We maintain avalanche barriers and mountain huts above the road's end, and we build our own field equipment. We need an electric heavy-lift octocopter to carry tools, posts and cement up from the van in short hops.

1. Lift 32 kg, slung from an M8 lifting eye to DIN 580, which our sling hooks fit. A crate 450 mm wide and 500 mm high must stand under the eye, between the landing gear.
2. Total thrust at nominal battery voltage: at least 1.5 times the loaded weight.
3. Use our battery packs: 22.2 V, 22 Ah, 2.5 kg, 202 to 210 mm long, 91 x 65 mm in section. The system runs at 44.4 V nominal and draws no more than 11.1 kW in a loaded hover. Hover loaded for 7 minutes with a fifth of the charge left.
4. Mass with batteries: 28 kg, for two people to carry.
5. Ready to fly, fit a 2.6 m square pad. For the van, pack down to 1.7 m square and 1.25 m high, without tools and with the propellers left on.
6. A flat rock face or wall must meet a guard before a propeller.
7. Take a drifting landing at 3 g with the full load.
8. Fly in dry weather up to 35 °C.
9. A stop button for handling on the ground, and a separate radio stop. Either cuts all motors. A failed stop radio must never cut them in flight.
10. Change batteries without tools, and a damaged leg without opening the body.
11. We need 15 a year, at a build cost of about 14,000 euros each without batteries.
12. A small light-metal and plastics workshop will make it. It can't cut carbon fibre, and no single forming tool may cost more than 1,500 euros.

The designer's answer:

### What the numbers ask for

My mass tally comes to 31.8 kg, so I size for 63.8 kg loaded, or 626 N. Each rotor then hovers at 78 N. A 3 g landing puts 63.8 x 9.81 x 3 / 4 = 469 N on each leg.

Seven minutes at 11.1 kW takes 1,295 Wh. A pack gives 22.2 x 22 x 0.8 = 391 Wh with a fifth left, so three are too few. Four make two series pairs at 44.4 V.

### Eight rotors that still fit the van

| Choice | Alternative | Why it loses |
|---|---|---|
| Eight rotors in one ring | Four arms with stacked pairs | With the same propellers the disc area halves, and ideal hover power rises by 41%. Propellers of 825 mm restore the area, but need at least 3.1 N m from each motor instead of 2.2 |
| Outer arms fold down | Fold up | The guard reaches 634 mm past the hinge, so it would stand about 1.4 m high |
| | Fold sideways | The next hinge is only 396 mm away, so the arms collide |
| Packs on top of the hub | Packs underneath | They would take the load's room |

The motors stand on a 1,600 mm circle, 612 mm apart. Propellers of 584 mm leave 28 mm between discs; 635 mm ones would overlap. A ring that filled the 2.6 m pad could take 665 mm propellers. From the same hinges its folded guards would hang less than 10 mm above the floor, and its longer tubes and guards would add mass that I don't have.

With the hinges at radius 518 mm, the arms fold through 80 degrees to 1,525 mm across. The guards then hang about 150 mm above the floor. Each propeller is first turned to 35 degrees from its arm.

### Rotor drive

The propeller sits directly on an 80 mm outrunner, with no reducer.

| | Needed | Available |
|---|---|---|
| Torque, loaded hover | 2.2 N m at 5,050 rpm | 2.5 N m rated |
| Torque, peak | 3.7 N m at 6,560 rpm | 3.9 N m |
| Thrust, each | 78 N | about 132 N at 44.4 V |

Fresh packs at 50.4 V could ask for up to 3.7 x (50.4 / 44.4)² = 4.8 N m, so the controllers must hold each motor to 74 A. That limit has still to be set and tested.

Two 12 x 24 x 6 ball bearings carry the shaft, and lift presses the bell toward the base. The motor hangs under its mount, so the speed controller beside the tube stands in the air that the rotor draws in.

### Arms and the ring

Carbon fibre is out, so the tubes are 7075 aluminium, 30 mm across. At the root clamp's outer face, peak thrust gives 132 x 0.565 = 75 N m. A 0.8 mm wall has a section modulus of 522 mm³, so an arm on its own sees 143 MPa against a yield of about 500. A ring of eight brace tubes ties the arms together and takes a share. Outer arms carry less: 132 x 0.224 = 30 N m at the socket's mouth, or 74 MPa with a 0.6 mm wall.

Two 3 mm laminate plates, 40 mm apart, make the hub. The arm clamps double as spacers, and a 24 mm long root clamp hands the arm's moment to both plates.

### A hinge that locks by lift

At peak thrust the fold sees 132 x 0.282 = 37 N m. Lift presses the socket's shoulder against the clevis, so the lock pin doesn't carry it. The pin only stops droop: 3.2 N m of arm weight over 24 mm is 133 N.

An unlocked arm mustn't drop on a hand. Four disc springs press the tongue with 3.2 kN on a fibre washer and a sleeve. At a friction coefficient of 0.17 and mean radii of 5.4 and 3.9 mm, that holds 5 N m. The tongue is forked, so the leads pass between its prongs.

### Gear tall enough for a crate

The legs slope outward at 35 degrees, then drop straight from knees 540 mm up. That leaves 538 mm between the feet. On landing, 469 N acts 238 mm outside the leg's root: 112 N m, before the cross tubes take their share. In the 40 x 0.8 mm upper leg that is 118 MPa. A drift's sideways drag adds to it: an estimated 228 MPa in all, still to be tested.

The load hangs from a channel across both cross tubes. Its span between the inner bolts is 183 mm, so 32 kg gives about 40 MPa and 3 g about 120, against 240 for 6061.

### Guards

Each guard covers 81 degrees, on three lattice spars. Its nylon bracket is meant to break before the arm.

### Power, leads and stopping

Each pair of packs has a main switch with a 350 A fuse. All motors at peak draw 590 A, or 295 A a pair, and one pair can carry the 250 A hover alone. A central block gives each arm a 100 A fuse. Two 10 AWG leads and a signal lead run inside each arm, with slack for the fold.

Each switch follows a self-holding latch on its own board. The button or an active radio stop command clears it; a dead stop receiver changes nothing. Nor can it stop the motors then, so a warning of a lost stop link must be added.

### How the pieces are made

At 15 a year and this price, I avoid injection moulds and repeat tube sizes and clamps.

| Pieces | Material | Process |
|---|---|---|
| Hub, node and mount plates, deck, covers, guard arcs | Phenolic laminate | Routed; inside corners suit the cutter |
| Arms, braces, legs, cross tubes, skids, mast | 7075-T6 tube | Sawn; drilled in jigs where bolts or keys enter; outer arms also slotted |
| Guard spars, foot plates | 7075-T6 sheet | Laser-cut, flat |
| Clamps, hinge halves, leg ribs, flanges, collars | 6061-T6 | Milled; corners rounded |
| Posts, skid sleeves and collars, propeller washers, cross forks | 6061-T6 | Turned; forks then milled |
| Leg sleeves, foot spacers, hook beam | 6061-T6 | Sawn from tube or channel; leg sleeves then bored and welded |
| Guard brackets, skirts, cap, cradles, ducts, dome guides, mast foot | PA12 | Printed from powder |
| Dome | ABS | Vacuum-formed with 3 degrees of draft, trimmed |
| Pack pads, buffers | EPDM, foam | Laser-cut |
| Power boards | FR4 | Etched and populated |

Motors, propellers, controllers, switches, fuses, radios, plungers, springs and rubber ends are bought.

### Assembly and service

Leg roots go on the lower hub plate, then arms and skirts, then the upper plate with its electrics already fitted. Nodes, braces and landing gear follow. Each outer arm is built aside and pinned into its hinge. Its feed leads are screwed to the fuse block through the bottom hatch. The propellers go on next; avionics, packs and dome come last.

Four thumb screws free the dome. The packs are strapped between foam buffers and plug in by hand. A leg comes off with three screws from below, its cross tube's bolt and the skid.

### Check against the brief

| Need | Verdict |
|---|---|
| 1. Load and crate | Eye met, and room without the load release: 538 mm between feet, 631 mm under the hook beam's bolts. The release lowers the eye; whether the crate and its sling still fit under it has to be checked. 32 kg lift to be tested |
| 2. Thrust | To be tested; 1,056 / 626 = 1.69 estimated. It falls with the air's density, so it has to be worked out for 35 °C at your highest site: how high is that? |
| 3. Packs, power, time | Pack fit met: 220 mm between the end stops, with foam to fill. 44.4 V met. 11.1 kW to be tested, with no margin by estimate: 250 A x 44.4 V takes it all, and the changes below add mass, so the frame must lose at least as much. 8.4 minutes to be tested after that |
| 4. Mass | Missed: 31.8 kg, 14% over. May the packs be carried apart? That leaves 21.8 kg |
| 5. Size | Met: 2,302 mm flying; 1,525 mm square and 1,122 mm high folded. No tools |
| 6. Guards | Met for a flat face: the rims stand about 45 mm outside the blade tips, and above and below them, so a leaning face meets them first too |
| 7. Landing | Missed by estimate: the leg welds may yield locally, at an estimated 130 MPa against 110 as welded. Thicker leg sleeves and welds have to be worked out, then tested; they add mass |
| 8. Heat | To be tested; controllers should run about 40 K above the air. The packs' warming under the dome has to be worked out |
| 9. Stops | Button missed: out of safe reach while the propellers turn. The cut itself is to be tested on the bench; the latches are laid out for it. A dead stop radio can't cut: its two stop contacts in series are normally open |
| 10. Service | Met: dome, straps and plugs open by hand, and a leg's fasteners all lie outside the hub |
| 11. Volume, cost | Suited to 15 a year. Not costed; laminate, repeated tube and printed nylon serve it, but every piece has to be priced before release |
| 12. Workshop | No carbon fibre is cut. The dome's tool is not costed, and needs a price against the 1,500 euros first |

Three weak spots remain. Thrust falls to about 1.45 times the weight on sagging packs. If a motor then fails and its opposite is throttled back, 6/8 x 1.45 = 1.09 is left, which is no useful reserve with 32 kg. The eye must hang from a release that the pilot can open by radio over cleared ground; 1.09 x 63.8 / 31.8 = 2.2 is then left. A pole can enter the gaps of nearly 400 mm between guards. Straps across them could drag a broken guard into the propellers, so the flight manual must tell the pilot to keep clear of poles. The stop button lies inside the rotor ring, so it can't be reached safely while the propellers turn; the radio stop has to serve then. The button must move out past a propeller, within the guard's outline, on a mount that stays when a guard breaks off. Both it and its leads must be shielded, since a knock on them in flight could cut all motors.

None of this is in the model that follows yet. It can't go to the workshop until it has the load release, the moved button, the stop link's warning, the stronger leg sleeves and a frame lightened by at least what these add.

design.py (build123d, millimetres) builds the pieces and their assembly, and ends with product, the parts list, where each made piece names the folder of its shop programs. Its other words: bodies: what moves as one, the first standing still; joins: how the copies of a body hold; joints: a tree, each at 0 in the pose drawn; stops: copies that meet at the end of a range; cables: drawn only; order: each copy with the way it comes from, and how far; show: about six seconds of the product at work; carries: the load of its use; yearly: how many are made in a year; spec: the ratings, loads, sizes and flows of such a product; drives: what moves each axis; tools: tool points with their payload; balances: it walks, flies, swims or balances. Part 1 of 3:

FILE: design.py
"""Heavy-lift octocopter: eight folding arms on a braced ring, guarded propellers under the motors, tall skid gear."""

import math
from collections import defaultdict
from contextlib import contextmanager

from build123d import *


def sin(degrees):
    return math.sin(math.radians(degrees))


def cos(degrees):
    return math.cos(math.radians(degrees))


def tan(degrees):
    return math.tan(math.radians(degrees))


def polar(radius, degrees, across=0):
    """The point at that radius and angle, shifted anticlockwise across the ray."""
    return (radius * cos(degrees) - across * sin(degrees), radius * sin(degrees) + across * cos(degrees))


# ---------------------------------------------------------------- sizes

LAMINATE = "phenolic laminate"
TUBING = "aluminium 7075-T6"
ALLOY = "aluminium 6061-T6"
SIDES = (-1, 1)
M3_CLOSE, M3_CLEAR, M4_CLEAR, M5_CLEAR, M8_CLEAR = 3.2, 3.4, 4.5, 5.5, 9
TAPPING_PILOT = 2.3
LEAD_IN, EDGE_BREAK = 0.5, 0.4
THICK, THIN = 3, 2  # the two plate gauges

# Frame
ARMS = 8
ARM_STEP = 360 / ARMS
ARM_ANGLES = [270 - ARM_STEP * k for k in range(ARMS)]  # clockwise from the nose
BAY_ANGLES = [a + ARM_STEP / 2 for a in ARM_ANGLES]
LEG_BAY_ANGLES = [a for a in BAY_ANGLES if abs(sin(a)) < 0.5]
ARM_Z = 790
MOTOR_CIRCLE = 1600
TUBE_D, TUBE_SEAT = 30, 30.2  # bonded seat
TUBE_WALL = 0.8  # inner arms, upper legs and cross tubes
LIGHT_WALL = 0.6  # outer arms, braces and lower legs
# Slit-side bolts get 0.4 N m (M3) or 0.7 N m (M4) over their nuts' drag, the sockets' and collars' screws 1.2 N m: more dents the tubes.
CLAMP_PLAY = 0.15  # in each slit bore, until its screws are tightened
KEY_HOLE = 4.1  # an M4 screw's tip enters the outer arm's wall at each end, and sets the motor upright
GAP = 40  # between each pair of plates
CLAMP_W, CLAMP_T, CLAMP_BOLT, CLAMP_SLIT = 43, 7, 18.5, 1.5
CLAMP_RING, CLAMP_SPAN, CLAMP_BLEND = 2, 31.6, 3.3  # each tube's seat is a ring between two bolt posts, that far apart

# Hub
HUB_R = 260
HUB_TOP = GAP / 2 + THICK
TAIL_CLAMP, ROOT_CLAMP, ROOT_CLAMP_T, ROOT_CLAMP_ROWS = 120, 223, 24, (-8, 8)  # the long clamp hands the arm's moment to the plates
ROOT_RING, ROOT_FLUTE = 4, (4, 10)  # its ring is thicker; depth and width of a flute in each post, between the two bolts
HATCH_R, HATCH_COVER_R, HATCH_SCREW_R = 98, 111, 105
HATCH_SCREWS = [polar(HATCH_SCREW_R, a) for a in ARM_ANGLES[1::2]]
PRESS_NUT_HOLE, PRESS_NUT_KNURL, PRESS_NUT_D, PRESS_NUT_H = 4.2, 4.28, 5.6, 1.5
BAY_WINDOW, BAY_WINDOW_SPOKE, WINDOW_CORNER = (145, 240), 54, 14  # in the lower plate: from and to radius; what stays under an arm
SIDE_WINDOW_R, SIDE_WINDOW = 168, (60, 50)  # under the two arms that lie between the legs
ARM_START = 112
SKIRT_R, SKIRT_WALL, SKIRT_LIP, SKIRT_BOLT_R, SKIRT_BOSS_D = 259, 1.2, 6, 251, 8
POST_D, POST_THREAD = 8, 10
DOME_R, DOME_WALL, DOME_DRAFT, DOME_SHOULDER, DOME_H = 191, 1.1, 3, 99, 162
DOME_CROWN, DOME_EDGE, DOME_FOOT = 290, 8, 3
DOME_FLANGE_R, DOME_SCREW_R, DOME_MOUTH_R = 207, 200, 40
FERRULE_HOLE, DOME_SCREW_L = 5.6, 8  # four captive thumb screws hold the dome
DOME_VENT_D, DOME_VENT_Z, DOME_VENT_ANGLES = 18, 60, range(70, 111, 10)  # the packs' warm air leaves at the back
GUIDE_R, GUIDE_D, GUIDE_TOP_D, GUIDE_H = 183, 12, 7, 14  # four cones centre the dome
CAP_R, CAP_TOP_R, CAP_H, CAP_WALL, CAP_EDGE = 55, 41, 147, 1.2, 4
CAP_SCREW_R, CAP_BOSS_D, CAP_BOSS_H = 48, 8, 10
DOME_SCREWS, CAP_SCREWS = [polar(DOME_SCREW_R, a) for a in BAY_ANGLES[::2]], [polar(CAP_SCREW_R, a) for a in ARM_ANGLES[1::2]]
DOME_GUIDES = [polar(GUIDE_R, a) for a in ARM_ANGLES[1::2]]

# Nodes and folding hinges; x runs outward from the pivot
BRACE_R, BRACE_SETBACK, BRACE_CLAMP = 488, 33, 42
BRACE_SIDE = 2 * BRACE_R * sin(ARM_STEP / 2)
NODE_CLAMP = 403
PIVOT_R, PIN_Z, PIN_D, PIN_HOLE = 518, 12, 5, 5.1  # the pivot lies PIN_Z under the arm's axis, the lock pin as far over it
NODE_EDGE = -14
NODE_OUTLINE = [(395, 25), (430, 25), (446, 37), (492, 56), (PIVOT_R + NODE_EDGE, 25)]
DIHEDRAL, FOLD, STOWED_BLADE = 2.5, 80, 35  # stowed, each propeller lies at that angle to its arm
BLOCK_BACK, BLOCK_W, BLOCK_BORE_DEPTH, BLOCK_BOLTS = -36, CLAMP_W, 20, (-31, -20)
SLOT_FLOOR, SLOT_W, CHEEKS_W = -10, 26, 40
SHOULDER_X, TONGUE_W, TONGUE_R = 9, 24, 8
WAY_D, WAY_BORE, WAY_L = 16, 13, 6  # the arm's leads have a bushed way through each half of the hinge
CHANNEL_W, CHANNEL_FLOOR = 14, -7.5  # the tongue is forked, so that the leads bend round the pivot at its full distance
PIVOT_SLEEVE_D, PIVOT_SLEEVE_HOLE, FRICTION_D = 10, 10.1, 15
DISCS, DISC_BORE, DISC_T, DISC_RISE, DISC_PRESS = 4, 5.2, 0.7, 0.55, 0.4  # nested disc springs, each 800 N when pressed so far
DISC_STACK_H = DISCS * DISC_T + DISC_RISE - DISC_PRESS
FRICTION_T = (SLOT_W - TONGUE_W) / 2
PLUNGER_D, PLUNGER_STROKE, PLUNGER_HEX, PLUNGER_KNOB = 8, 6, (10, 5), (21, 10)  # hexagon: flats, height; knob: diameter, height
CHEEK_T = (CHEEKS_W - SLOT_W) / 2
RIDGE_W, SOCKET_KEY_X = 10, 40
FLANGE_X, FLANGE_W, SOCKET_FLOOR, SOCKET_END, SOCKET_D = 14, 36, SHOULDER_X + WAY_L, 58, 34
LUG_W, LUG_DROP, LUG_BLEND, LUG_SCREWS, LUG_SCREW_DROP = 16, 27, 6, (30, 50), 22.6
SLIT_W, SLIT_START = 3.2, SOCKET_FLOOR + 1
BLOCK_FOOT, BLOCK_CHIN = (-13.5, -6), -18  # the foot takes the folded socket's shoulder
LOCK_AT = polar(2 * PIN_Z, 90 + DIHEDRAL)

# Motor mount; x runs outward from the motor's axis
MOTOR_X = MOTOR_CIRCLE / 2 - PIVOT_R
MOUNT_CLAMP, MOUNT_CLAMP_T, TUBE_PAST = 43, 8, 49
KEY_BOSS_W = 9
MOUNT_OUTLINE = [(-50, 24), (-28, 31), (48, 31), (64, 23)]
MOTOR_BOLTS, MOTOR_RELIEF_D, MOTOR_ACCESS_D = 40, 18, 8  # four M4 on a square that clears the tube
LEAD_SLOT_X, LEAD_SLOT = -112, (32, 16)  # in the tube's side, toward the speed controller
MOTOR_D, MOTOR_BASE_H, MOTOR_H, MOTOR_BOSS_H = 80, 7, 44, 3
MOTOR_SLOTS, MOTOR_POLES, STATOR_D, STACK, BEARING_TUBE_D = 24, 28, 68, (-31, -13), 30
BEARING, BEARING_TOPS = (12, 24, 6), (-4, -30)  # 6901
PROP_D, PROP_HUB_D, PROP_HUB_H, PROP_BOLTS, PILOT_D, PILOT_H = 584, 32, 10, 20, 8, 6
PROP_WASHER_T, WASHER_PILOT_H, PILOT_PLAY = 3, 3, 0.06
PROP_POSE = (-9, -42, 92, 42, 0, -45, 85, 42)
BLADE = [(12, 20, 8, 0, 0), (24, 24, 7.5, 8, 0), (42, 35, 6, 19, 0), (66, 50, 5.5, 23, 0), (95, 57, 4.8, 20, 0), (150, 52, 4, 13.5, 0),
         (215, 40, 3, 9.5, 0), (255, 30, 2.2, 8, 0), (274, 22, 1.7, 7.5, 1), (PROP_D / 2 - 0.1, 7, 1, 7, 6)]  # radius, chord, thickness, pitch angle, rise

# Guard; radii from the motor's axis
GUARD_SPREAD, GUARD_OVERRUN, GUARD_H = 40, 0.5, 198
GUARD_R, UPRIGHT_W, ARC_R, ARC_W, UPRIGHT_END_W = 352, 13, 332, 12, 11
TRUSS_T = 1.52  # 0.06 inch sheet
TAB_W, TAB_SLOT = 4, (7, 1.8)
TRUSS_ROOT, TRUSS_TAPER, TRUSS_ROOT_H, TRUSS_TIP_H, TRUSS_WEB = 66, 88, 39, 8, 4.2
TRUSS_BAY, TRUSS_BAYS, TRUSS_SLOT_END, TRUSS_CORNER = 21, 5, 268, 1.3
TRUSS_SCREW_R, TRUSS_SCREW_Z, TRUSS_EYE_D = 76, 12, 10
BRACKET_R, BRACKET_WALL, FIN_T, FIN_END, BRACKET_BOSS_D = 57, 5, 4.5, 84, 9
FIN_BOSS_D, FIN_BOSS_H = 7, 8  # round each truss screw
BRACKET_BOLTS = [polar(60, side * GUARD_SPREAD / 2) for side in SIDES]

# Landing gear
LEG_D, LEG_X, LEG_Y, KNEE_Z, LEG_SLOPE, LEG_END_Z = 40, 320, 110, 540, 35, 101
LEG_FLANGE_T, LEG_FLANGE_CORNER = 9, 7  # it stays as welded
LEG_VENT_D, LEG_VENT_AT = 36, (-3, 0)  # drawn back from the two outer screws, which take a landing's drag
LEG_FLANGE_OUTLINE = [(-48, -14), (-12, -25), (3, -25), (45, -39), (35, 0), (45, 39), (3, 25), (-10, 25), (-26, 16)]
LEG_FLANGE_BOLTS = [(-36, -10), (35, -28), (35, 28)]  # M5, from below, clear of the leg; y runs away from the hub's middle
RIB_POST_D, RIB_WEB, RIB_BLEND, RIB_THREAD = 9, 2.5, 6, 13
ROOT_Z = ARM_Z - HUB_TOP - LEG_FLANGE_T
ROOT_X = LEG_X - (ROOT_Z - KNEE_Z) * tan(LEG_SLOPE)
UPPER_LEG_SPAN = (ROOT_Z - KNEE_Z) / cos(LEG_SLOPE)
SLEEVE_D, SLEEVE_ID, SLEEVE_BORE, SLEEVE_L, SLEEVE_SEAT, SLEEVE_BOLT = 44, 38, 40.3, 66, 22, 48
COLLAR_D, COLLAR_H, COLLAR_EYE, COLLAR_EYE_W, COLLAR_EYE_END = 48, 16, 37, 8, 44
COLLAR_LUG_W, COLLAR_LUG_END, COLLAR_SCREW, COLLAR_BLEND = 16, 35, 30, 3.3
CROSS_Z = 654
COLLAR_ALONG = (ROOT_Z - CROSS_Z - COLLAR_EYE * sin(LEG_SLOPE)) / cos(LEG_SLOPE)
CROSS_EYE_X = ROOT_X + COLLAR_ALONG * sin(LEG_SLOPE) - COLLAR_EYE * cos(LEG_SLOPE)
FORK_D, FORK_W, FORK_SLOT, FORK_TIP, FORK_ROOT = 20, 17, 8.2, 7, 14  # tip and root from the eye
FORK_BODY, FORK_SEAT, FORK_MOUTH, FORK_BOLT = 22, 25, 66, 48  # from the eye
FORK_SOCKET_D = 34
LEG_CLAMP_W, LEG_CLAMP_T, LEG_CLAMP_BOLT, FOOT_GAP, FOOT_CLAMP_Z = 58, 8, 24.5, 48, (151, 109)
LEG_CLAMP_SPAN = 42
LEG_PLUG_D, LEG_PLUG_HEAD, LEG_PLUG_L = 39.8, 3, 12  # rubber, squeezed by the leg's bore
SKID_X, SKID_D, SKID_WALL, SKID_L, BALL_D = 405, 16, 1, 950, 28
SHOE_D, SHOE_BORE, SHOE_W, SHOE_Y = 38, 19.2, 14, 14  # rubber rings, stretched over the skid sleeves between the foot plates, take the landing
SKID_Z = SHOE_D / 2
FOOT_LUG, FOOT_LUG_R, FOOT_TOE_R = (282, 81), 13, 13
FOOT_T = 2.28  # 0.09 inch sheet
FOOT_TIE = (391, 42)  # a bolt and spacer just over the skid make one frame of a foot's two plates
FOOT_SPACERS = [FOOT_LUG, FOOT_TIE]
FOOT_OUTLINE = [(272, 161), (361, 161), (417, 24), (397, 9), (370, 39), (331, 65), (282, 68), (282, 109)]
FOOT_WINDOWS = [[(303, 153), (337, 153), (337, 117), (303, 117)], [(353, 139), (370, 107), (353, 107)],
                [(353, 100), (373, 100), (381, 77)], [(346, 96), (377, 70), (346, 70)],
                [(358, 62), (387, 62), (390, 52), (372, 50)]]
FOOT_SLOTS = [((319, 78), 38, 9), ((309, 95), 16, 7), ((329, 95), 16, 7)]
FOOT_SPACER_D, FOOT_SPACER_ID = 10, 5
SKID_SLEEVE_D, SKID_BORE, SKID_COLLAR_D, SKID_COLLAR_L, SKID_COLLAR_Y = 20, 16.2, 24, 10, -405
BALL_BORE = 15.2  # rubber, stretched over the skid
BEAM_L, BEAM_W, BEAM_H, BEAM_WALL = 276, 30, 20, 2

SUPPLY_VOLTS, HOVER_AMPS = 44.4, 250
MAIN_LEAD_D, FEED_LEAD_D, PHASE_LEAD_D, THIN_LEAD_D, LOOM_D = 10, 5.5, 4, 2.5, 4.5  # the first three are 4, 10 and 12 AWG in silicone
MAIN_Z, SIGNAL_Z, FEED_Z, UNDER_Z = 10, -2, -9, -16  # the four levels at which leads cross the hub, from the arms' axis
FEED_PITCH, PHASE_PITCH, THIN_PITCH = 5.7, 4.1, 3.2
BOARD, BOARD_T, BOARD_Y, BOARD_BOLTS, STANDOFF_H, STANDOFF_FLATS = (96, 48), 1.6, 115, (88, 40), 10, 5.5  # one on each end of the deck
BOARD_SOCKET_H, SOCKET_ROW = 5, -19.5
BOARD_SOCKETS = {"Signal 4": (-35, SOCKET_ROW), "Signal 3": (-25.5, SOCKET_ROW), "Lamp": (-16, SOCKET_ROW), "Signal 2": (-6.5, SOCKET_ROW),
                 "Supply": (5, -18), "Stop button": (15.5, SOCKET_ROW), "Signal 1": (24.5, SOCKET_ROW), "Switch": (34.5, SOCKET_ROW),
                 "Flight controller": (43.5, -5), "Stop receiver": (-43.5, -5), "Pack 1": (44.5, 11), "Pack 2": (-44.5, 11)}
FUSE_BLOCK, FUSE_BLOCK_CORNER, FUSE_BLOCK_FEET, FUSE_BLOCK_SCREWS = (88, 88, 25), 14, 9, (48, 40)
MAIN_PORT_X, MAIN_PORT_Z, MAIN_BOOT_L, FEED_POLE, FEED_BOOT_L = 20, 4, 12, 4.5, 6
SWITCH, SWITCH_X, SWITCH_SCREWS = (50, 80, 20), 75, (34, 36)
TERMINAL_Y, TERMINAL_D, TERMINAL_H, TERMINAL_THREAD = 50, 20, 13, 11  # M8
RING_LUG, RING_LUG_HOLE, RING_LUG_ANGLE, BARREL, BARREL_D, BARREL_RISE = (16, 2.5), 8.4, 118, (13, 33), 11, 2.5  # tongue: width, thickness; barrel: from, to
SWITCH_SOCKETS, TAP_FUSE_AT = {"Switch": (-13, 26), "Tap": (-3, 26)}, (13, 26)  # on the face toward the hatch
TAP_FUSE, TAP_BLADES = (10.9, 3.8, 8.7), (10, 0.8, 7.5)  # ISO 8820-3 miniature blade fuse
STOP_R, STOP_ANGLE, STOP_HOLE, STOP_HEAD, STOP_DEPTH = 228, 67.5, 16.2, (30, 20), 28  # behind the dome
ESC, ESC_Y, ESC_SCREWS = (72, 30, 35), 31, [(-27, -6), (27, -6)]  # it hangs from the mount's cover, beside the tube
ESC_CHANNEL, ESC_CHANNELS, ESC_FIN_PITCH, ESC_FIN_X = (3, 12), 13, 4.2, 7  # upright, in the air that the rotor draws in
POWER_PLUG_AT, SIGNAL_PLUG_AT, MOTOR_PLUG_AT, PLUG_DEPTH = (3, -6.5), (11, -18.5), (3, -29.5), 6  # y and z on its inner end
XT90, XT90_POLE, MOTOR_PLUG, MOTOR_POLE, SIGNAL_SOCKET = (26, 20, 10), 5.45, (22, 21, 8), 6, (4.5, 6, 4.2)
PACK, PACK_GAP, PAD = (65, 205, 91), 14, (120, 30, 2)
PAIR_X = PACK_GAP / 2 + PACK[0]
STRAP_Y, STRAP_W, STRAP_T = 45, 20, 1.5
CRADLE, CRADLE_TUNNEL, CRADLE_ARM_X, CRADLE_ARM_W, CRADLE_SCREW_Y = (122, 32, 6), (22, 3), 38, 12, 21.5
CRADLE_COUNTERBORE = (6, 3.5)  # the screws point away from the packs, and their heads lie under the cradle's face
END_STOP_Y, END_STOP_T, BUFFER, BUFFER_RAMP = 110, 4, (32, 10, 20), (12, 7)  # foam, squeezed by 10% on a pack of 202 and by 50% on one of 210
PACK_Z = CRADLE[2] + PAD[2]
PACK_SOCKET_R, PACK_SOCKET, PACK_SOCKET_SCREWS, PACK_POLE = 165, (22, 44), 54, 11
PACK_SOCKET_ANGLES = [a for a in BAY_ANGLES if abs(sin(a)) > 0.5]
VENT_R, VENT_D, INLET_R, INLET = 168, 36, 162, (26, 36)  # air rises through the lower and the upper plate into the dome
DECK_W, DECK_END, DECK_WING, DECK_END_WINDOW, DECK_POSTS, DECK_POST_H = 86, (102, 52), (142, 48), (40, 28), (60, 238), 106
DECK_TOP = HUB_TOP + DECK_POST_H + THIN
DAMPERS, DAMPER_D, DAMPER_H, DAMPER_NECK = (34, 98), 14, 12, 6
CONTROLLER_PLATE, CONTROLLER, CONTROLLER_SIDE_SOCKET = (48, 110), (44, 82, 16), 32
RECEIVER, RECEIVER_X, AERIAL = (42, 26, 12), 56, (3, 14)
MAST_FOOT_X, MAST_FOOT_D, MAST_FOOT_H, MAST_FOOT_BEAM, MAST_SOCKET_H = 33, 10, 36, (12, 5), 18
MAST_D, MAST_WALL, MAST_L, PUCK_D, PUCK_H, PUCK_NECK = 8, 1, 126, 55, 14, 12
LOOM_Y, GROMMET_HOLE, GROMMET_BORE = 78, 18, 15  # the largest plug, 8 x 6, passes the bore
DUCT_L, DUCT_WALL, DUCT_SCREW_Y, DUCT_BOSS, DUCT_RELIEF = 42, 1.2, 16.5, (9, 12), (23, 2)  # boss: length, height; the relief clears a grommet
MOUTH_BUSH_D, MOUTH_BUSH_BORE, MOUTH_DROP, BUSH_PRESS = 29.4, 22, 5, 0.06
SLACK_START, SLACK_STEP, SLACK_SWING, SLACK_BENDS = 150, 45, 7, 8  # the leads snake in the inner arm, and give 20 mm to the fold
LAMP_AT, LAMP, HATCH_GROMMET = (76, 20), (24, 34, 10), (72, -30)


# ---------------------------------------------------------------- features

BASE = (Align.CENTER, Align.CENTER, Align.MIN)
HANG = (Align.CENTER, Align.CENTER, Align.MAX)


def holes(points, d, plane=Plane.XY, length=400):
    """Through holes, square to the plane."""
    with Locations(plane), Locations(*points):
        Cylinder(d / 2, length, mode=Mode.SUBTRACT)


def bore(plane, d, depth, lead_in=LEAD_IN):
    """A flat-bottomed bore into the face that the plane lies on, with its lead-in chamfer."""
    with Locations(plane):
        Cylinder(d / 2, depth, align=HANG, mode=Mode.SUBTRACT)
        Cone(d / 2, d / 2 + lead_in, lead_in, align=HANG, mode=Mode.SUBTRACT)


def rounds(points, d):
    """Round holes in a sketch."""
    with Locations(*points):
        Circle(d / 2, mode=Mode.SUBTRACT)


def corners(width, length):
    return [(i * width / 2, j * length / 2) for i in SIDES for j in SIDES]


def both_sides(half):
    """A closed outline from the half that lies at +y."""
    return [(x, -y) for x, y in half] + half[::-1]


def rounded(points, radius, inset=0):
    """A polygon, drawn in by inset, with round corners."""
    with BuildSketch() as shape:
        turn = sum(a[0] * b[1] - a[1] * b[0] for a, b in zip(points, points[1:] + points[:1]))
        Polygon(*(points if turn > 0 else points[::-1]), align=None)
        if inset:
            offset(amount=-inset, kind=Kind.INTERSECTION)
        fillet(shape.vertices(), radius)
    return shape.sketch


def plate(sketch, thickness):
    with BuildPart() as part:
        extrude(sketch, thickness, dir=(0, 0, 1))
    return part.part


def tube(d, wall, length, cross_holes=(), hole_d=M4_CLEAR):
    """A tube along z from 0, with bolt holes along y."""
    with BuildPart() as part:
        with BuildSketch():
            Circle(d / 2)
            Circle(d / 2 - wall, mode=Mode.SUBTRACT)
        extrude(amount=length)
        if cross_holes:
            holes([(0, z) for z in cross_holes], hole_d, Plane.XZ)
    return part.part


def clamp_bolts(radius, angle):
    return [polar(radius, angle, side * CLAMP_BOLT) for side in SIDES]


SWITCH_SCREW_POINTS = [(side * SWITCH_X + x, y) for side in SIDES for x, y in corners(*SWITCH_SCREWS)]
BOARD_BOLT_POINTS = [(x, end * BOARD_Y + y) for end in SIDES for x, y in corners(*BOARD_BOLTS)]
LOOM_POINTS = [(0, end * LOOM_Y) for end in SIDES]
DUCT_SCREWS = [(0, end * DUCT_SCREW_Y) for end in SIDES]
DUCT_SCREW_POINTS = [(x + u, y + v) for x, y in LOOM_POINTS for u, v in DUCT_SCREWS]
CRADLE_SCREWS = corners(2 * CRADLE_ARM_X, 2 * CRADLE_SCREW_Y)
CRADLE_SCREW_POINTS = [(x + u, y + v) for x, y in corners(2 * PAIR_X, 2 * STRAP_Y) for u, v in CRADLE_SCREWS]
LEG_BOLT_POINTS = [(side * (ROOT_X + x), end * (LEG_Y + y)) for side in SIDES for end in SIDES for x, y in LEG_FLANGE_BOLTS]
TAIL_BOLT_POINTS = [p for a in ARM_ANGLES for p in clamp_bolts(TAIL_CLAMP, a)]
ROOT_BOLT_POINTS = [p for a in ARM_ANGLES for row in ROOT_CLAMP_ROWS for p in clamp_bolts(ROOT_CLAMP + row, a)]


# ---------------------------------------------------------------- hub

def hub_disc():
    """What both hub plates share."""
    with BuildSketch() as disc:
        Circle(HUB_R)
        rounds(TAIL_BOLT_POINTS, M3_CLEAR)
        rounds(ROOT_BOLT_POINTS, M3_CLOSE)
        rounds([polar(SKIRT_BOLT_R, a) for a in BAY_ANGLES], M3_CLEAR)
        rounds(LEG_BOLT_POINTS, M5_CLEAR)
    return disc.sketch


def make_lower_hub_plate():
    """Air inlets and drains lie beside the legs; where no leg stands, wide windows lighten it"""
    window = rounded(both_sides([(r, r * tan(ARM_STEP / 2) - BAY_WINDOW_SPOKE / 2 / cos(ARM_STEP / 2)) for r in BAY_WINDOW]), WINDOW_CORNER)
    with BuildSketch() as face:
        add(hub_disc())
        rounds([(0, 0)], 2 * HATCH_R)
        rounds(HATCH_SCREWS, PRESS_NUT_HOLE)
        for a in BAY_ANGLES:
            if a in LEG_BAY_ANGLES:
                with Locations(polar(INLET_R, a)):
                    RectangleRounded(*INLET, 4, rotation=a, mode=Mode.SUBTRACT)
            else:
                add(window, rotation=a, mode=Mode.SUBTRACT)
        with PolarLocations(SIDE_WINDOW_R, 2):
            RectangleRounded(*SIDE_WINDOW, WINDOW_CORNER, mode=Mode.SUBTRACT)
    return plate(face.sketch, THICK)


def make_hatch_cover():
    """Comes off to reach the fuse block and the main switches, with their terminals and fuses"""
    with BuildSketch() as face:
        Circle(HATCH_COVER_R)
        rounds(HATCH_SCREWS, M3_CLEAR)
        rounds([HATCH_GROMMET], GROMMET_HOLE)
    return plate(face.sketch, THIN)


def make_press_nut():
    """Its knurled shank hangs under z = 0."""
    with BuildPart() as part:
        Cylinder(PRESS_NUT_D / 2, PRESS_NUT_H, align=BASE)
        Cylinder(PRESS_NUT_KNURL / 2, PRESS_NUT_H, align=HANG)
        holes([(0, 0)], 3)
    return part.part


def make_upper_hub_plate():
    with BuildSketch() as face:
        add(hub_disc())
        rounds(corners(*DECK_POSTS) + corners(*FUSE_BLOCK_SCREWS) + SWITCH_SCREW_POINTS, M3_CLEAR)
        rounds(DUCT_SCREW_POINTS + DOME_GUIDES, M3_CLOSE)
        rounds(CRADLE_SCREW_POINTS + DOME_SCREWS, PRESS_NUT_HOLE)
        rounds(LOOM_POINTS, GROMMET_HOLE)
        rounds([polar(STOP_R, STOP_ANGLE)], STOP_HOLE)
        rounds([polar(VENT_R, a) for a in BAY_ANGLES if a not in PACK_SOCKET_ANGLES], VENT_D)
        for a in PACK_SOCKET_ANGLES:
            rounds([polar(PACK_SOCKET_R, a, side * PACK_SOCKET_SCREWS / 2) for side in SIDES], M3_CLEAR)
            with Locations(polar(PACK_SOCKET_R, a)):
                RectangleRounded(PACK_SOCKET[0] + 0.4, PACK_SOCKET[1] + 0.4, 2, rotation=a, mode=Mode.SUBTRACT)
    return plate(face.sketch, THICK)


def make_hub_skirt():
    """Closes the hub's rim from one arm to the next."""
    inside, half = SKIRT_R - SKIRT_WALL, ARM_STEP / 2 - 0.05
    with BuildPart() as part:
        with BuildSketch(Plane.XZ.rotated((0, 0, -half))):
            with Locations((SKIRT_R - SKIRT_LIP / 2, 0)):
                Rectangle(SKIRT_LIP, GAP)
            with Locations((inside - SKIRT_LIP / 2, 0)):
                Rectangle(SKIRT_LIP, GAP - 2 * SKIRT_WALL, mode=Mode.SUBTRACT)
        revolve(axis=Axis.Z, revolution_arc=2 * half)
        with Locations((SKIRT_BOLT_R, 0)):
            Cylinder(SKIRT_BOSS_D / 2, GAP)
        with Locations(((SKIRT_BOLT_R + SKIRT_R - 1) / 2, 0)):
            Box(SKIRT_R - 1 - SKIRT_BOLT_R, 2 * SKIRT_WALL, GAP)
        holes([(SKIRT_BOLT_R, 0)], M3_CLEAR)
        for side in SIDES:
            holes([(0, 0)], TUBE_D + 0.6, Plane.YZ.rotated((0, 0, side * ARM_STEP / 2)), 3 * HUB_R)
    return part.part


def post(length):
    """A pillar, tapped M3 at both ends."""
    with BuildPart() as part:
        Cylinder(POST_D / 2, length, align=BASE)
        chamfer(part.edges().filter_by(GeomType.CIRCLE), LEAD_IN)
        with Locations((0, 0, POST_THREAD / 2), (0, 0, length - POST_THREAD / 2)):
            Cylinder(1.5, POST_THREAD, mode=Mode.SUBTRACT)
    return part.part


def make_dome_guide():
    """A cone just inside the dome's wall"""
    with BuildPart() as part:
        Cone(GUIDE_D / 2, GUIDE_TOP_D / 2, GUIDE_H, align=BASE)
        holes([(0, 0)], TAPPING_PILOT)
    return part.part


def make_dome_screw():
    """A knurled screw that stays in its ferrule, which is flared into the dome's flange; z = 0 is the flange's upper face."""
    with BuildPart() as part:
        Cylinder(5, 6, align=BASE)
        with Locations((0, 0, 6)):
            Cylinder(5.5, 6, align=BASE)
        Cylinder(FERRULE_HOLE / 2 - 0.05, DOME_WALL - 0.2, align=HANG)
        Cylinder(1.5, DOME_SCREW_L, align=HANG)
    return part.part


def dome_section(inset):
    """Half the section of all that lies within the dome's skin, taken inset from its outside."""
    shoulder_r = DOME_R - DOME_SHOULDER * tan(DOME_DRAFT)
    flat_r = CAP_R + 1
    with BuildSketch() as section:
        with BuildLine():
            Polyline((flat_r, DOME_H), (-10, DOME_H), (-10, -10), (DOME_FLANGE_R + 20, -10), (DOME_FLANGE_R + 20, DOME_WALL),
                     (DOME_R, DOME_WALL), (shoulder_r, DOME_SHOULDER))
            RadiusArc((shoulder_r, DOME_SHOULDER), (flat_r, DOME_H), -DOME_CROWN)
        make_face()
        for point, radius in (((shoulder_r, DOME_SHOULDER), DOME_EDGE), ((DOME_R, DOME_WALL), DOME_FOOT), ((flat_r, DOME_H), DOME_EDGE)):
            fillet(section.vertices().sort_by_distance((*point, 0))[0], radius)
        if inset:
            offset(amount=-inset, kind=Kind.INTERSECTION)
    return section.sketch


def make_dome():
    with BuildPart() as part:
        with BuildSketch(Plane.XZ):
            add(dome_section(0))
            add(dome_section(DOME_WALL), mode=Mode.SUBTRACT)
            with Locations((DOME_MOUTH_R, -1)):
                Rectangle(DOME_FLANGE_R - DOME_MOUTH_R, DOME_H + 2, align=(Align.MIN, Align.MIN), mode=Mode.INTERSECT)
        revolve(axis=Axis.Z)
        holes(CAP_SCREWS, M3_CLEAR)
        holes(DOME_SCREWS, FERRULE_HOLE)
        for angle in DOME_VENT_ANGLES:
            holes([(0, DOME_VENT_Z)], DOME_VENT_D, Plane.YZ.rotated((0, 0, angle)).offset(DOME_R), 30)
    return part.part


def make_cap():
    """The radio-transparent hood over the satellite and compass puck."""
    with BuildPart() as part:
        with BuildSketch(Plane.XZ) as section:
            Polygon((DOME_MOUTH_R + 2, 0), (CAP_R, 0), (CAP_TOP_R, CAP_H), (0, CAP_H), (0, CAP_H - CAP_WALL),
                    (CAP_TOP_R - CAP_WALL, CAP_H - CAP_WALL), (CAP_R - CAP_WALL - 0.2, THIN), (DOME_MOUTH_R + 2, THIN), align=None)
            fillet(section.vertices().sort_by_distance((CAP_TOP_R, CAP_H, 0))[0], CAP_EDGE)
            fillet(section.vertices().sort_by_distance((CAP_TOP_R - CAP_WALL, CAP_H - CAP_WALL, 0))[0], CAP_EDGE - CAP_WALL)
        revolve(axis=Axis.Z)
        with Locations(*CAP_SCREWS):
            Cylinder(CAP_BOSS_D / 2, CAP_BOSS_H, align=BASE)
        holes(CAP_SCREWS, TAPPING_PILOT, length=2 * CAP_BOSS_H + 2)
    return part.part


# ---------------------------------------------------------------- arms

def hollows(tube_d, span, ring=CLAMP_RING, boss_w=0):
    """What is cut away between two bolt posts, over and under the ring that seats the tube; a boss may stay on top."""
    with BuildSketch() as shape:
        Rectangle(span, 2 * tube_d)
        Circle(tube_d / 2 + ring, mode=Mode.SUBTRACT)
        if boss_w:
            Rectangle(boss_w, tube_d, align=(Align.CENTER, Align.MIN), mode=Mode.SUBTRACT)
        fillet(shape.vertices().filter_by(lambda v: abs(v.Y) < tube_d / 2 + ring), CLAMP_BLEND)
    return shape.sketch


def slit_clamp(tube_d, size, bolt, hole_d, cut_away, rows=(0,)):
    """A clamp that also spaces two plates: the tube lies along z, the bolts along y, and those at +x draw the slit shut."""
    width, height, thickness = size
    with BuildPart() as part:
        with BuildSketch():
            Rectangle(width, height)
            Rectangle(width, CLAMP_SLIT, align=(Align.MIN, Align.CENTER), mode=Mode.SUBTRACT)
            add(cut_away, mode=Mode.SUBTRACT)
        extrude(amount=thickness / 2, both=True)
        bore(Plane.XY.offset(thickness / 2), tube_d + CLAMP_PLAY, thickness)
        holes([(side * bolt, row) for side in SIDES for row in rows], hole_d, Plane.XZ)
    return part.part


def make_tube_clamp():
    return slit_clamp(TUBE_D, (CLAMP_W, GAP, CLAMP_T), CLAMP_BOLT, M3_CLEAR, hollows(TUBE_D, CLAMP_SPAN))


def make_mount_clamp():
    """A tube clamp with a thread for the screw that keys the motor mount to its tube."""
    with BuildPart() as part:
        add(slit_clamp(TUBE_D, (CLAMP_W, GAP, MOUNT_CLAMP_T), CLAMP_BOLT, M3_CLEAR, hollows(TUBE_D, CLAMP_SPAN, boss_w=KEY_BOSS_W)))
        holes([(0, 0)], 4, Plane.XZ.offset(-GAP / 2), GAP)  # tapped M4
    return part.part


def root_flutes():
    depth, width = ROOT_FLUTE
    with BuildSketch() as shape:
        with Locations(*[(side * CLAMP_W / 2, 0) for side in SIDES]):
            RectangleRounded(2 * depth, width, CLAMP_BLEND)
    return shape.sketch


def make_root_clamp():
    with BuildPart() as part:
        add(slit_clamp(TUBE_D, (CLAMP_W, GAP, ROOT_CLAMP_T), CLAMP_BOLT, M3_CLOSE, hollows(TUBE_D, CLAMP_SPAN, ROOT_RING), ROOT_CLAMP_ROWS))
        with BuildSketch(Plane.XZ):
            add(root_flutes())
        extrude(amount=GAP / 2, both=True, mode=Mode.SUBTRACT)
    return part.part


INNER_ARM_L = PIVOT_R + BLOCK_BACK + BLOCK_BORE_DEPTH - ARM_START
OUTER_ARM_L = MOTOR_X + TUBE_PAST - SOCKET_FLOOR
LEAD_SLOT_ALONG = MOTOR_X + LEAD_SLOT_X - SOCKET_FLOOR
KEYS_ALONG = [x - SOCKET_FLOOR for x in (SOCKET_KEY_X, MOTOR_X - MOUNT_CLAMP)]
BRACE_L = round(BRACE_SIDE - 2 * BRACE_SETBACK)


def make_inner_arm():
    return tube(TUBE_D, TUBE_WALL, INNER_ARM_L)


def make_brace():
    return tube(TUBE_D, LIGHT_WALL, BRACE_L)


def make_outer_arm():
    with BuildPart() as part:
        add(tube(TUBE_D, LIGHT_WALL, OUTER_ARM_L))
        with BuildSketch(Plane.YZ):  # the speed controller's leads leave here
            with Locations((0, LEAD_SLOT_ALONG)):
                SlotOverall(*LEAD_SLOT, rotation=90)
        extrude(amount=TUBE_D, mode=Mode.SUBTRACT)
        holes([(0, z) for z in KEYS_ALONG], KEY_HOLE, Plane.XZ.offset(-TUBE_D / 2), TUBE_D)
    return part.part


def brace_point(side, along, across=0):
    """A point on the brace that leaves the node to that side, in the arm's frame."""
    x, y = polar(along, 90 + ARM_STEP / 2, across)
    return (BRACE_R + x, side * y)


BLOCK_BOLT_POINTS = [(x, side * CLAMP_BOLT) for x in BLOCK_BOLTS for side in SIDES]
BRACE_BOLT_POINTS = [brace_point(side, BRACE_CLAMP, end * CLAMP_BOLT) for side in SIDES for end in SIDES]


def make_node_plate():
    with BuildSketch() as face:
        add(rounded(both_sides(NODE_OUTLINE), 4))
        rounds(clamp_bolts(NODE_CLAMP, 0) + BRACE_BOLT_POINTS + [(PIVOT_R + x, y) for x, y in BLOCK_BOLT_POINTS], M3_CLEAR)
    return plate(face.sketch, THIN)


def stop_face_x(z):
    """The cheeks' ends lean by the dihedral, so that the socket's shoulder lies flat on them."""
    return SHOULDER_X / cos(DIHEDRAL) - (z + PIN_Z) * tan(DIHEDRAL)


def foot_z(x):
    """Where the socket's shoulder lies when the arm is folded."""
    return x / tan(FOLD - DIHEDRAL) - SHOULDER_X / sin(FOLD - DIHEDRAL) - PIN_Z


def make_hinge_block():
    """The fixed clevis: takes the inner arm's end and carries the pivot bolt and the lock's plunger."""
    low, high = -GAP / 2, GAP / 2
    lock = (LOCK_AT[0], LOCK_AT[1] - PIN_Z)
    with BuildPart() as part:
        with BuildSketch(Plane.XZ) as side:
            Polygon((BLOCK_BACK, low), (BLOCK_FOOT[0], low), *[(x, foot_z(x)) for x in BLOCK_FOOT], (stop_face_x(BLOCK_CHIN), BLOCK_CHIN),
                    (stop_face_x(high), high), (BLOCK_BACK, high), align=None)
            fillet(side.vertices().sort_by(Axis.X)[-1], SHOULDER_X)
        extrude(amount=BLOCK_W / 2, both=True)
        with BuildSketch(Plane.YZ.offset(SLOT_FLOOR)):
            Rectangle(2 * BLOCK_W, 2 * GAP)
            Rectangle(CHEEKS_W, 2 * GAP, mode=Mode.SUBTRACT)
            Rectangle(SLOT_W, 2 * GAP)
        extrude(amount=GAP, mode=Mode.SUBTRACT)
        bore(Plane((BLOCK_BACK, 0, 0), z_dir=(-1, 0, 0)), TUBE_SEAT, BLOCK_BORE_DEPTH)
        holes([(0, 0)], WAY_D, Plane.YZ)
        holes(BLOCK_BOLT_POINTS, M3_CLEAR)
        with BuildSketch(Plane.YZ.offset(BLOCK_BACK)):  # as far as the node plates cover it
            add(hollows(TUBE_D, CLAMP_SPAN))
        extrude(amount=NODE_EDGE - BLOCK_BACK, mode=Mode.SUBTRACT)
        holes([(0, -PIN_Z)], PIN_HOLE, Plane.XZ)
        near_cheek = Plane.XZ.offset(BLOCK_W / 2)
        holes([(0, -PIN_Z)], PIVOT_SLEEVE_HOLE, near_cheek, BLOCK_W)
        holes([lock], PLUNGER_D, near_cheek, BLOCK_W)  # tapped M8
    return part.part


def make_arm_socket():
    """The moving half of the hinge: a forked tongue, a stop shoulder and a slit clamp for the outer arm."""
    screws = [(x, -LUG_SCREW_DROP) for x in LUG_SCREWS]
    with BuildPart() as part:
        with BuildSketch(Plane.XZ):
            SlotCenterToCenter(2 * PIN_Z, 2 * TONGUE_R, rotation=90)
        extrude(amount=TONGUE_W / 2, both=True)
        chamfer(part.faces().filter_by(Plane.XZ).edges(), EDGE_BREAK)
        with BuildSketch(Plane.XZ):
            Rectangle(FLANGE_X, GAP, align=(Align.MIN, Align.CENTER))
        extrude(amount=TONGUE_W / 2, both=True)
        with BuildSketch(Plane.YZ.offset(SHOULDER_X)):
            with Locations((0, CHANNEL_FLOOR + GAP / 2)):
                SlotOverall(GAP, CHANNEL_W, rotation=90)
        extrude(amount=-SHOULDER_X - TONGUE_R, mode=Mode.SUBTRACT)
        with Locations((SHOULDER_X, 0, -LUG_DROP)):
            Box(FLANGE_X - SHOULDER_X, FLANGE_W, LUG_DROP + GAP / 2, align=(Align.MIN, Align.CENTER, Align.MIN))
        with BuildSketch(Plane.YZ.offset(FLANGE_X)) as end:
            Circle(SOCKET_D / 2)
            Rectangle(LUG_W, LUG_DROP, align=(Align.CENTER, Align.MAX))
            fillet(end.vertices().filter_by(lambda v: -LUG_DROP + 1 < v.Y < -1), LUG_BLEND)
            Polygon(polar(SOCKET_D / 2, 50), (RIDGE_W / 2, GAP / 2), (-RIDGE_W / 2, GAP / 2), polar(SOCKET_D / 2, 130), align=None)
        extrude(amount=SOCKET_END - FLANGE_X)
        bore(Plane.YZ.offset(SOCKET_END), TUBE_D + CLAMP_PLAY, SOCKET_END - SOCKET_FLOOR)
        holes([(SOCKET_KEY_X, 0)], 4, Plane.XY.offset(GAP / 2), GAP)  # tapped M4
        holes([(0, 0)], WAY_D, Plane.YZ.offset(SOCKET_FLOOR), 2 * WAY_L)
        with BuildSketch():
            with Locations((SOCKET_END, 0)):
                SlotOverall(2 * (SOCKET_END - SLIT_START), SLIT_W)
        extrude(amount=-2 * LUG_DROP, mode=Mode.SUBTRACT)
        holes([(0, side * PIN_Z) for side in SIDES], PIN_HOLE, Plane.XZ)
        holes(screws, 4, Plane.XZ)  # tapped M4 beyond the slit
        holes(screws, M4_CLEAR, Plane.XZ.offset(LUG_W / 2), LUG_W)
    return part.part


# ---------------------------------------------------------------- motor mounts and guards

MOUNT_BOLT_POINTS = corners(2 * MOUNT_CLAMP, 2 * CLAMP_BOLT) + BRACKET_BOLTS


def make_motor_plate():
    with BuildSketch() as face:
        add(rounded(both_sides(MOUNT_OUTLINE), 5))
        rounds(MOUNT_BOLT_POINTS, M3_CLEAR)
        rounds(corners(MOTOR_BOLTS, MOTOR_BOLTS), M4_CLEAR)
        rounds([(0, 0)], MOTOR_RELIEF_D)
    return plate(face.sketch, THICK)


def make_mount_cover():
    with BuildSketch() as face:
        add(rounded(both_sides(MOUNT_OUTLINE), 5))
        rounds(MOUNT_BOLT_POINTS, M3_CLEAR)
        rounds(corners(MOTOR_BOLTS, MOTOR_BOLTS), MOTOR_ACCESS_D)
        rounds([(-MOUNT_CLAMP, 0)], M4_CLEAR)
        rounds([(x, ESC_Y + y) for x, y in ESC_SCREWS], M3_CLEAR)
    return plate(face.sketch, THIN)


FINS = ((0, 1), (-GUARD_SPREAD, 1), (GUARD_SPREAD, -1))  # each truss's angle, and the side that its fin lies on
TRUSS_SCREWS = [(TRUSS_SCREW_R, side * TRUSS_SCREW_Z) for side in SIDES]


def make_guard_bracket():
    """A fan of three fins between the mount's plates; it breaks before the arm does."""
    with BuildPart() as part:
        with BuildSketch():
            with BuildLine() as wall:
                CenterArc((0, 0), BRACKET_R + BRACKET_WALL / 2, 3 - GUARD_SPREAD, 2 * GUARD_SPREAD - 6)
            SlotArc(wall.edges()[0], BRACKET_WALL)
            with Locations(*BRACKET_BOLTS):
                Circle(BRACKET_BOSS_D / 2)
            for angle, side in FINS:
                with Locations(polar((BRACKET_R - 1 + FIN_END) / 2, angle, side * (TRUSS_T + FIN_T) / 2)):
                    RectangleRounded(FIN_END - BRACKET_R + 1, FIN_T, 1, rotation=angle)
            rounds(BRACKET_BOLTS, M3_CLEAR)
        extrude(amount=GAP / 2, both=True)
        for angle, side in FINS:
            face = Plane.XZ.rotated((0, 0, angle))
            with BuildSketch(face.offset(-side * TRUSS_T / 2)):
                with Locations(*TRUSS_SCREWS):
                    Circle(FIN_BOSS_D / 2)
            extrude(amount=-side * FIN_BOSS_H)
            holes(TRUSS_SCREWS, TAPPING_PILOT, face, 2 * FIN_BOSS_H + 4)
            holes([(TRUSS_SCREW_R, 0)], TRUSS_EYE_D, face, 2 * FIN_T + 4)
    return part.part


def truss_half_height(r):
    return (TRUSS_ROOT_H + (TRUSS_TIP_H - TRUSS_ROOT_H) * (r - TRUSS_TAPER) / (GUARD_R - UPRIGHT_W - TRUSS_TAPER)) / 2

def make_guard_truss():
    """A lattice spar and its bowed upright in one piece; x is the radius from the motor."""
    def knot(r, side):
        return (r, side * (truss_half_height(r) - TRUSS_WEB / 2))

    zigzag = [knot(TRUSS_TAPER + TRUSS_BAY * k, 1 if k % 2 else -1) for k in range(TRUSS_BAYS + 2)]
    windows = [[knot(TRUSS_TAPER, 1), *zigzag[:2]]] + [zigzag[k:k + 3] for k in range(TRUSS_BAYS)]
    windows.append([*zigzag[-2:], knot(TRUSS_SLOT_END, -1), knot(TRUSS_SLOT_END, 1)])
    end, inside, outside = GUARD_H / 2, ARC_R - UPRIGHT_END_W / 2, ARC_R + UPRIGHT_END_W / 2
    spar_end = GUARD_R - UPRIGHT_W / 2
    with BuildSketch() as face:
        with BuildLine():
            ThreePointArc((outside, -end), (GUARD_R, 0), (outside, end))
            Line((outside, end), (inside, end))
            ThreePointArc((inside, end), (GUARD_R - UPRIGHT_W, 0), (inside, -end))
            Line((inside, -end), (outside, -end))
        make_face()
        Polygon(*both_sides([(TRUSS_ROOT, TRUSS_ROOT_H / 2), (TRUSS_TAPER, TRUSS_ROOT_H / 2), (spar_end, truss_half_height(spar_end))]), align=None)
        fillet(face.vertices().filter_by(lambda v: v.X > ARC_R and 1 < abs(v.Y) < TRUSS_TIP_H), 4)
        with Locations((ARC_R, -end), (ARC_R, end)):
            Rectangle(TAB_W, 2 * THIN)
        for window in windows:
            add(rounded(window, TRUSS_CORNER, TRUSS_WEB / 2), mode=Mode.SUBTRACT)
        rounds(TRUSS_SCREWS, M3_CLEAR)
        rounds([(TRUSS_SCREW_R, 0)], TRUSS_EYE_D)
    return plate(face.sketch, TRUSS_T)


def make_guard_arc():
    reach = GUARD_SPREAD + GUARD_OVERRUN
    with BuildSketch() as face:
        with BuildLine() as middle:
            CenterArc((0, 0), ARC_R, -reach, 2 * reach)
        SlotArc(middle.edges()[0], ARC_W)
        for angle, _ in FINS:
            with Locations(polar(ARC_R, angle)):
                SlotOverall(*TAB_SLOT, rotation=angle, mode=Mode.SUBTRACT)
    return plate(face.sketch, THIN)


# ---------------------------------------------------------------- motors and propellers; z = 0 is the motor's mounting face

PROP_BOLT_POINTS = [(side * PROP_BOLTS / 2, 0) for side in SIDES]
PROP_SEAT = -MOTOR_H - MOTOR_BOSS_H


def make_motor_base():
    with BuildPart() as part:
        Cylinder(MOTOR_D / 2, MOTOR_BASE_H, align=HANG)
        chamfer(part.edges().group_by(Axis.Z)[-1], 1.5)
        Cylinder(BEARING_TUBE_D / 2, BEARING[2] - BEARING_TOPS[1], align=HANG)
        holes([(0, 0)], BEARING[1] - 3)
        with Locations((0, 0, BEARING_TOPS[0] - BEARING[2])):
            Cylinder(BEARING[1] / 2, MOTOR_H, align=BASE, mode=Mode.SUBTRACT)
        with Locations((0, 0, BEARING_TOPS[1])):
            Cylinder(BEARING[1] / 2, MOTOR_H, align=HANG, mode=Mode.SUBTRACT)
        holes(corners(MOTOR_BOLTS, MOTOR_BOLTS), 4)
        holes([polar(28, a) for a in (0, 90, 270)], 14)
    return part.part


def make_motor_stator():
    """The lamination stack with a coil on each tooth."""
    low, high = STACK
    with BuildPart() as part:
        with BuildSketch(Plane.XY.offset(low)):
            Circle(21)
            Circle(BEARING_TUBE_D / 2, mode=Mode.SUBTRACT)
            with PolarLocations(26, MOTOR_SLOTS):
                Rectangle(13, 3)
            with PolarLocations(STATOR_D / 2 - 1.2, MOTOR_SLOTS):
                Rectangle(2, 7)
        extrude(amount=high - low)
        with Locations((0, 0, (low + high) / 2)), PolarLocations(27, MOTOR_SLOTS):
            Box(9, 5.4, high - low + 7)
    return part.part


def make_motor_bearing():
    bore_d, outside, width = BEARING
    with BuildPart() as part:
        Cylinder(outside / 2, width, align=HANG)
        holes([(0, 0)], bore_d)
    return part.part


def make_motor_bell():
    """Bell, magnets, shaft and retaining collar."""
    low, high = STACK
    shaft, rim, floor = BEARING[0] / 2 - 0.02, MOTOR_D / 2, 4 - MOTOR_H
    collar, shoulder = BEARING_TOPS[0] + 0.05, BEARING_TOPS[1] - BEARING[2] - 0.05
    with BuildPart() as part:
        with BuildSketch(Plane.XZ):
            Polygon((0, PROP_SEAT - PILOT_H), (PILOT_D / 2 - 0.5, PROP_SEAT - PILOT_H), (PILOT_D / 2 - 0.02, PROP_SEAT - PILOT_H + 0.5),
                    (PILOT_D / 2 - 0.02, PROP_SEAT), (PROP_HUB_D / 2, PROP_SEAT), (PROP_HUB_D / 2, -MOTOR_H), (rim - 2, -MOTOR_H),
                    (rim, 2 - MOTOR_H), (rim, -MOTOR_BASE_H - 1), (rim - 2.5, -MOTOR_BASE_H - 1), (rim - 2.5, floor), (7.5, floor),
                    (7.5, shoulder), (shaft, shoulder), (shaft, collar), (7.5, collar), (7.5, -1), (0, -1), align=None)
        revolve(axis=Axis.Z)
        with Locations((0, 0, (low + high) / 2)), PolarLocations(STATOR_D / 2 + 2.2, MOTOR_POLES):
            Box(3.4, 6.4, high - low)
        holes(PROP_BOLT_POINTS, 4)
        holes([polar(26, a) for a in range(30, 360, 60)], 14)
    return part.part


def aerofoil(radius, chord, thickness, angle, rise, hand):
    """A blade section; hand 1 leads toward +y."""
    def point(along, height):
        y, z = polar(chord * (0.45 - along), angle, height)
        return Vector(radius, hand * y, z + rise - PROP_HUB_H / 2)

    camber = 0.03 * chord * (angle > 0)
    back, face = (Edge.make_bezier(point(0, side * thickness / 8 - 0.7 * camber), point(0.3, side * 0.8 * thickness + 0.8 * camber),
                                   point(1, side * 0.25 - 0.7 * camber)) for side in SIDES)
    return Face(Wire([back, Edge.make_line(back @ 1, face @ 1), face, Edge.make_line(face @ 0, back @ 0)]))


def propeller(hand):
    """Two blades on a hub whose upper face lies at z = 0; hand 1 turns anticlockwise, seen from above."""
    with BuildPart() as blade:
        loft([aerofoil(*section, hand) for section in BLADE])
    with BuildPart() as part:
        Cylinder(PROP_HUB_D / 2, PROP_HUB_H, align=HANG)
        with PolarLocations(0, 2):
            add(blade.part)
        holes([(0, 0)], PILOT_D)
        holes(PROP_BOLT_POINTS, 4.2)
    return part.part


def make_left_propeller():
    return propeller(1)


def make_right_propeller():
    return propeller(-1)


def make_propeller_washer():
    """Spreads the two screws' load; its pilot enters the hub."""
    with BuildPart() as part:
        Cylinder(PROP_HUB_D / 2, PROP_WASHER_T, align=BASE)
        Cylinder((PILOT_D - PILOT_PLAY) / 2, PROP_WASHER_T + WASHER_PILOT_H, align=BASE)
        chamfer(part.edges().group_by(Axis.Z)[-1] + part.edges().group_by(Axis.Z)[0], LEAD_IN)
        holes(PROP_BOLT_POINTS, M4_CLEAR)
    return part.part


# ---------------------------------------------------------------- landing gear

def make_leg_flange():
    """Turned over, it serves the legs of the other hand."""
    with BuildPart() as part:
        with BuildSketch():
            add(rounded(LEG_FLANGE_OUTLINE, LEG_FLANGE_CORNER))
            rounds([LEG_VENT_AT], LEG_VENT_D)
            rounds(LEG_FLANGE_BOLTS, M5_CLEAR)
        extrude(amount=LEG_FLANGE_T / 2, both=True)
    return part.part


def make_leg_rib():
    """A tee between the hub's plates, over each leg: it hands the leg's moment to both plates as shear"""
    inner, first, second = LEG_FLANGE_BOLTS
    with BuildPart() as part:
        with BuildSketch() as face:
            with Locations(inner):
                Rectangle(first[0] - inner[0], RIB_WEB, align=(Align.MIN, Align.CENTER))
            with Locations(first):
                Rectangle(RIB_WEB, second[1] - first[1], align=(Align.CENTER, Align.MIN))
            with Locations(*LEG_FLANGE_BOLTS):
                Circle(RIB_POST_D / 2)
            fillet(face.edges().filter_by(GeomType.LINE).vertices(), RIB_BLEND)
        extrude(amount=GAP / 2, both=True)
        with Locations(*[(*p, side * (GAP - RIB_THREAD) / 2) for p in LEG_FLANGE_BOLTS for side in SIDES]):
            Cylinder(2.5, RIB_THREAD, mode=Mode.SUBTRACT)  # tapped M5
    return part.part


def sleeve(mitre):
    """A leg socket along z, mitred through the origin; its long side lies at -x."""
    with BuildPart() as part:
        with BuildSketch(Plane.XY.offset(SLEEVE_L)):
            Circle(SLEEVE_D / 2)
            Circle(SLEEVE_ID / 2, mode=Mode.SUBTRACT)
        extrude(amount=-SLEEVE_L - SLEEVE_D)
        split(bisect_by=Plane((0, 0, 0), z_dir=(-sin(mitre), 0, cos(mitre))))
        bore(Plane.XY.offset(SLEEVE_L), SLEEVE_BORE, SLEEVE_L - SLEEVE_SEAT)
        holes([(0, SLEEVE_BOLT)], M4_CLEAR, Plane.XZ)
    return part.part


def make_root_sleeve():
    return sleeve(LEG_SLOPE)


def make_knee_sleeve():
    return sleeve(LEG_SLOPE / 2)


UPPER_LEG_L = UPPER_LEG_SPAN - 2 * SLEEVE_SEAT
LOWER_LEG_L = KNEE_Z - SLEEVE_SEAT - LEG_END_Z
LEG_BOLT = SLEEVE_BOLT - SLEEVE_SEAT
CROSS_TUBE_L = 2 * (CROSS_EYE_X - FORK_SEAT)
CROSS_BOLT = FORK_BOLT - FORK_SEAT


def make_upper_leg():
    return tube(LEG_D, TUBE_WALL, UPPER_LEG_L, (LEG_BOLT, UPPER_LEG_L - LEG_BOLT))


def make_lower_leg():
    return tube(LEG_D, LIGHT_WALL, LOWER_LEG_L, (LEG_BOLT,))


def make_cross_tube():
    return tube(TUBE_D, TUBE_WALL, CROSS_TUBE_L, (CROSS_BOLT, CROSS_TUBE_L - CROSS_BOLT))


def make_leg_collar():
    """A slit ring on the upper leg, with an eye for the cross tube's fork."""
    with BuildPart() as part:
        with BuildSketch() as face:
            Circle(COLLAR_D / 2)
            Rectangle(COLLAR_EYE_END, COLLAR_EYE_W, align=(Align.MAX, Align.CENTER))
            Rectangle(COLLAR_LUG_END, COLLAR_LUG_W, align=(Align.MIN, Align.CENTER))
            fillet(face.vertices().filter_by(lambda v: abs(math.hypot(v.X, v.Y) - COLLAR_D / 2) < 0.01), COLLAR_BLEND)
            Rectangle(COLLAR_D, SLIT_W, align=(Align.MIN, Align.CENTER), mode=Mode.SUBTRACT)
        extrude(amount=COLLAR_H / 2, both=True)
        bore(Plane.XY.offset(COLLAR_H / 2), LEG_D + CLAMP_PLAY, COLLAR_H)
        holes([(-COLLAR_EYE, 0)], PIN_HOLE, Plane.XZ)
        holes([(COLLAR_SCREW, 0)], 4, Plane.XZ)  # tapped M4 beyond the slit
        holes([(COLLAR_SCREW, 0)], M4_CLEAR, Plane.XZ.offset(COLLAR_LUG_W / 2), COLLAR_LUG_W)
    return part.part


def make_cross_fork():
    """The cross tube's end: the eye lies at the origin, the socket opens toward +z."""
    with BuildPart() as part:
        with BuildSketch(Plane.XZ):
            Polygon((0, -FORK_TIP), (FORK_D / 2, -FORK_TIP), (FORK_D / 2, FORK_ROOT + 1), (FORK_SOCKET_D / 2, FORK_BODY),
                    (FORK_SOCKET_D / 2, FORK_MOUTH), (0, FORK_MOUTH), align=None)
        revolve(axis=Axis.Z)
        bore(Plane.XY.offset(FORK_MOUTH), TUBE_SEAT, FORK_MOUTH - FORK_SEAT)
        with BuildSketch(Plane.XY.offset(FORK_ROOT)):
            Rectangle(FORK_SOCKET_D, FORK_SOCKET_D)
            Rectangle(FORK_SOCKET_D, FORK_W, mode=Mode.SUBTRACT)
            Rectangle(FORK_SOCKET_D, FORK_SLOT)
        extrude(amount=-FORK_ROOT - FORK_TIP, mode=Mode.SUBTRACT)
        chamfer(part.edges().group_by(Axis.Z)[0].filter_by(lambda e: abs(e.center().Y) < FORK_SLOT / 2 + 0.01), LEAD_IN)
        holes([(0, 0)], PIN_HOLE, Plane.XZ)
        holes([(0, FORK_BOLT)], M4_CLEAR, Plane.XZ)
    return part.part


def make_leg_clamp():
    return slit_clamp(LEG_D, (LEG_CLAMP_W, FOOT_GAP, LEG_CLAMP_T), LEG_CLAMP_BOLT, M4_CLEAR, hollows(LEG_D, LEG_CLAMP_SPAN))


FOOT_BOLT_POINTS = [(LEG_X + side * LEG_CLAMP_BOLT, z) for z in FOOT_CLAMP_Z for side in SIDES] + FOOT_SPACERS


def make_foot_plate():
    """Drawn where it stands on the right side: x outward, y up from the floor.

    With the full load and the shoes dragging, a foot sways 1.5 mm at 140 MPa; a drifting landing at 3 g gives 420 MPa at the lower clamp's corner.
    """
    with BuildSketch() as face:
        add(rounded(FOOT_OUTLINE, 4))
        with Locations(FOOT_LUG):
            Circle(FOOT_LUG_R)
        with Locations((SKID_X, SKID_Z)):
            Circle(FOOT_TOE_R)
        for window in FOOT_WINDOWS:
            add(rounded(window, 2.5), mode=Mode.SUBTRACT)
        for centre, length, width in FOOT_SLOTS:
            with Locations(centre):
                SlotOverall(length, width, mode=Mode.SUBTRACT)
        rounds(FOOT_BOLT_POINTS, M4_CLEAR)
        rounds([(SKID_X, SKID_Z)], SKID_BORE + 0.1)
    return plate(face.sketch, FOOT_T)


def tube_plug(head_d, head_h, d, length, bore_d, bore_l):
    """A hollow plug; its head hangs under z = 0."""
    with BuildPart() as part:
        Cylinder(head_d / 2, head_h, align=HANG)
        Cylinder(d / 2, length, align=BASE)
        chamfer(part.edges().group_by(Axis.Z)[-1], EDGE_BREAK)
        with Locations((0, 0, length)):
            Cylinder(bore_d / 2, bore_l, align=HANG, mode=Mode.SUBTRACT)
    return part.part


def make_leg_plug():
    return tube_plug(LEG_D, LEG_PLUG_HEAD, LEG_PLUG_D, LEG_PLUG_L, LEG_D - 8, LEG_PLUG_L)
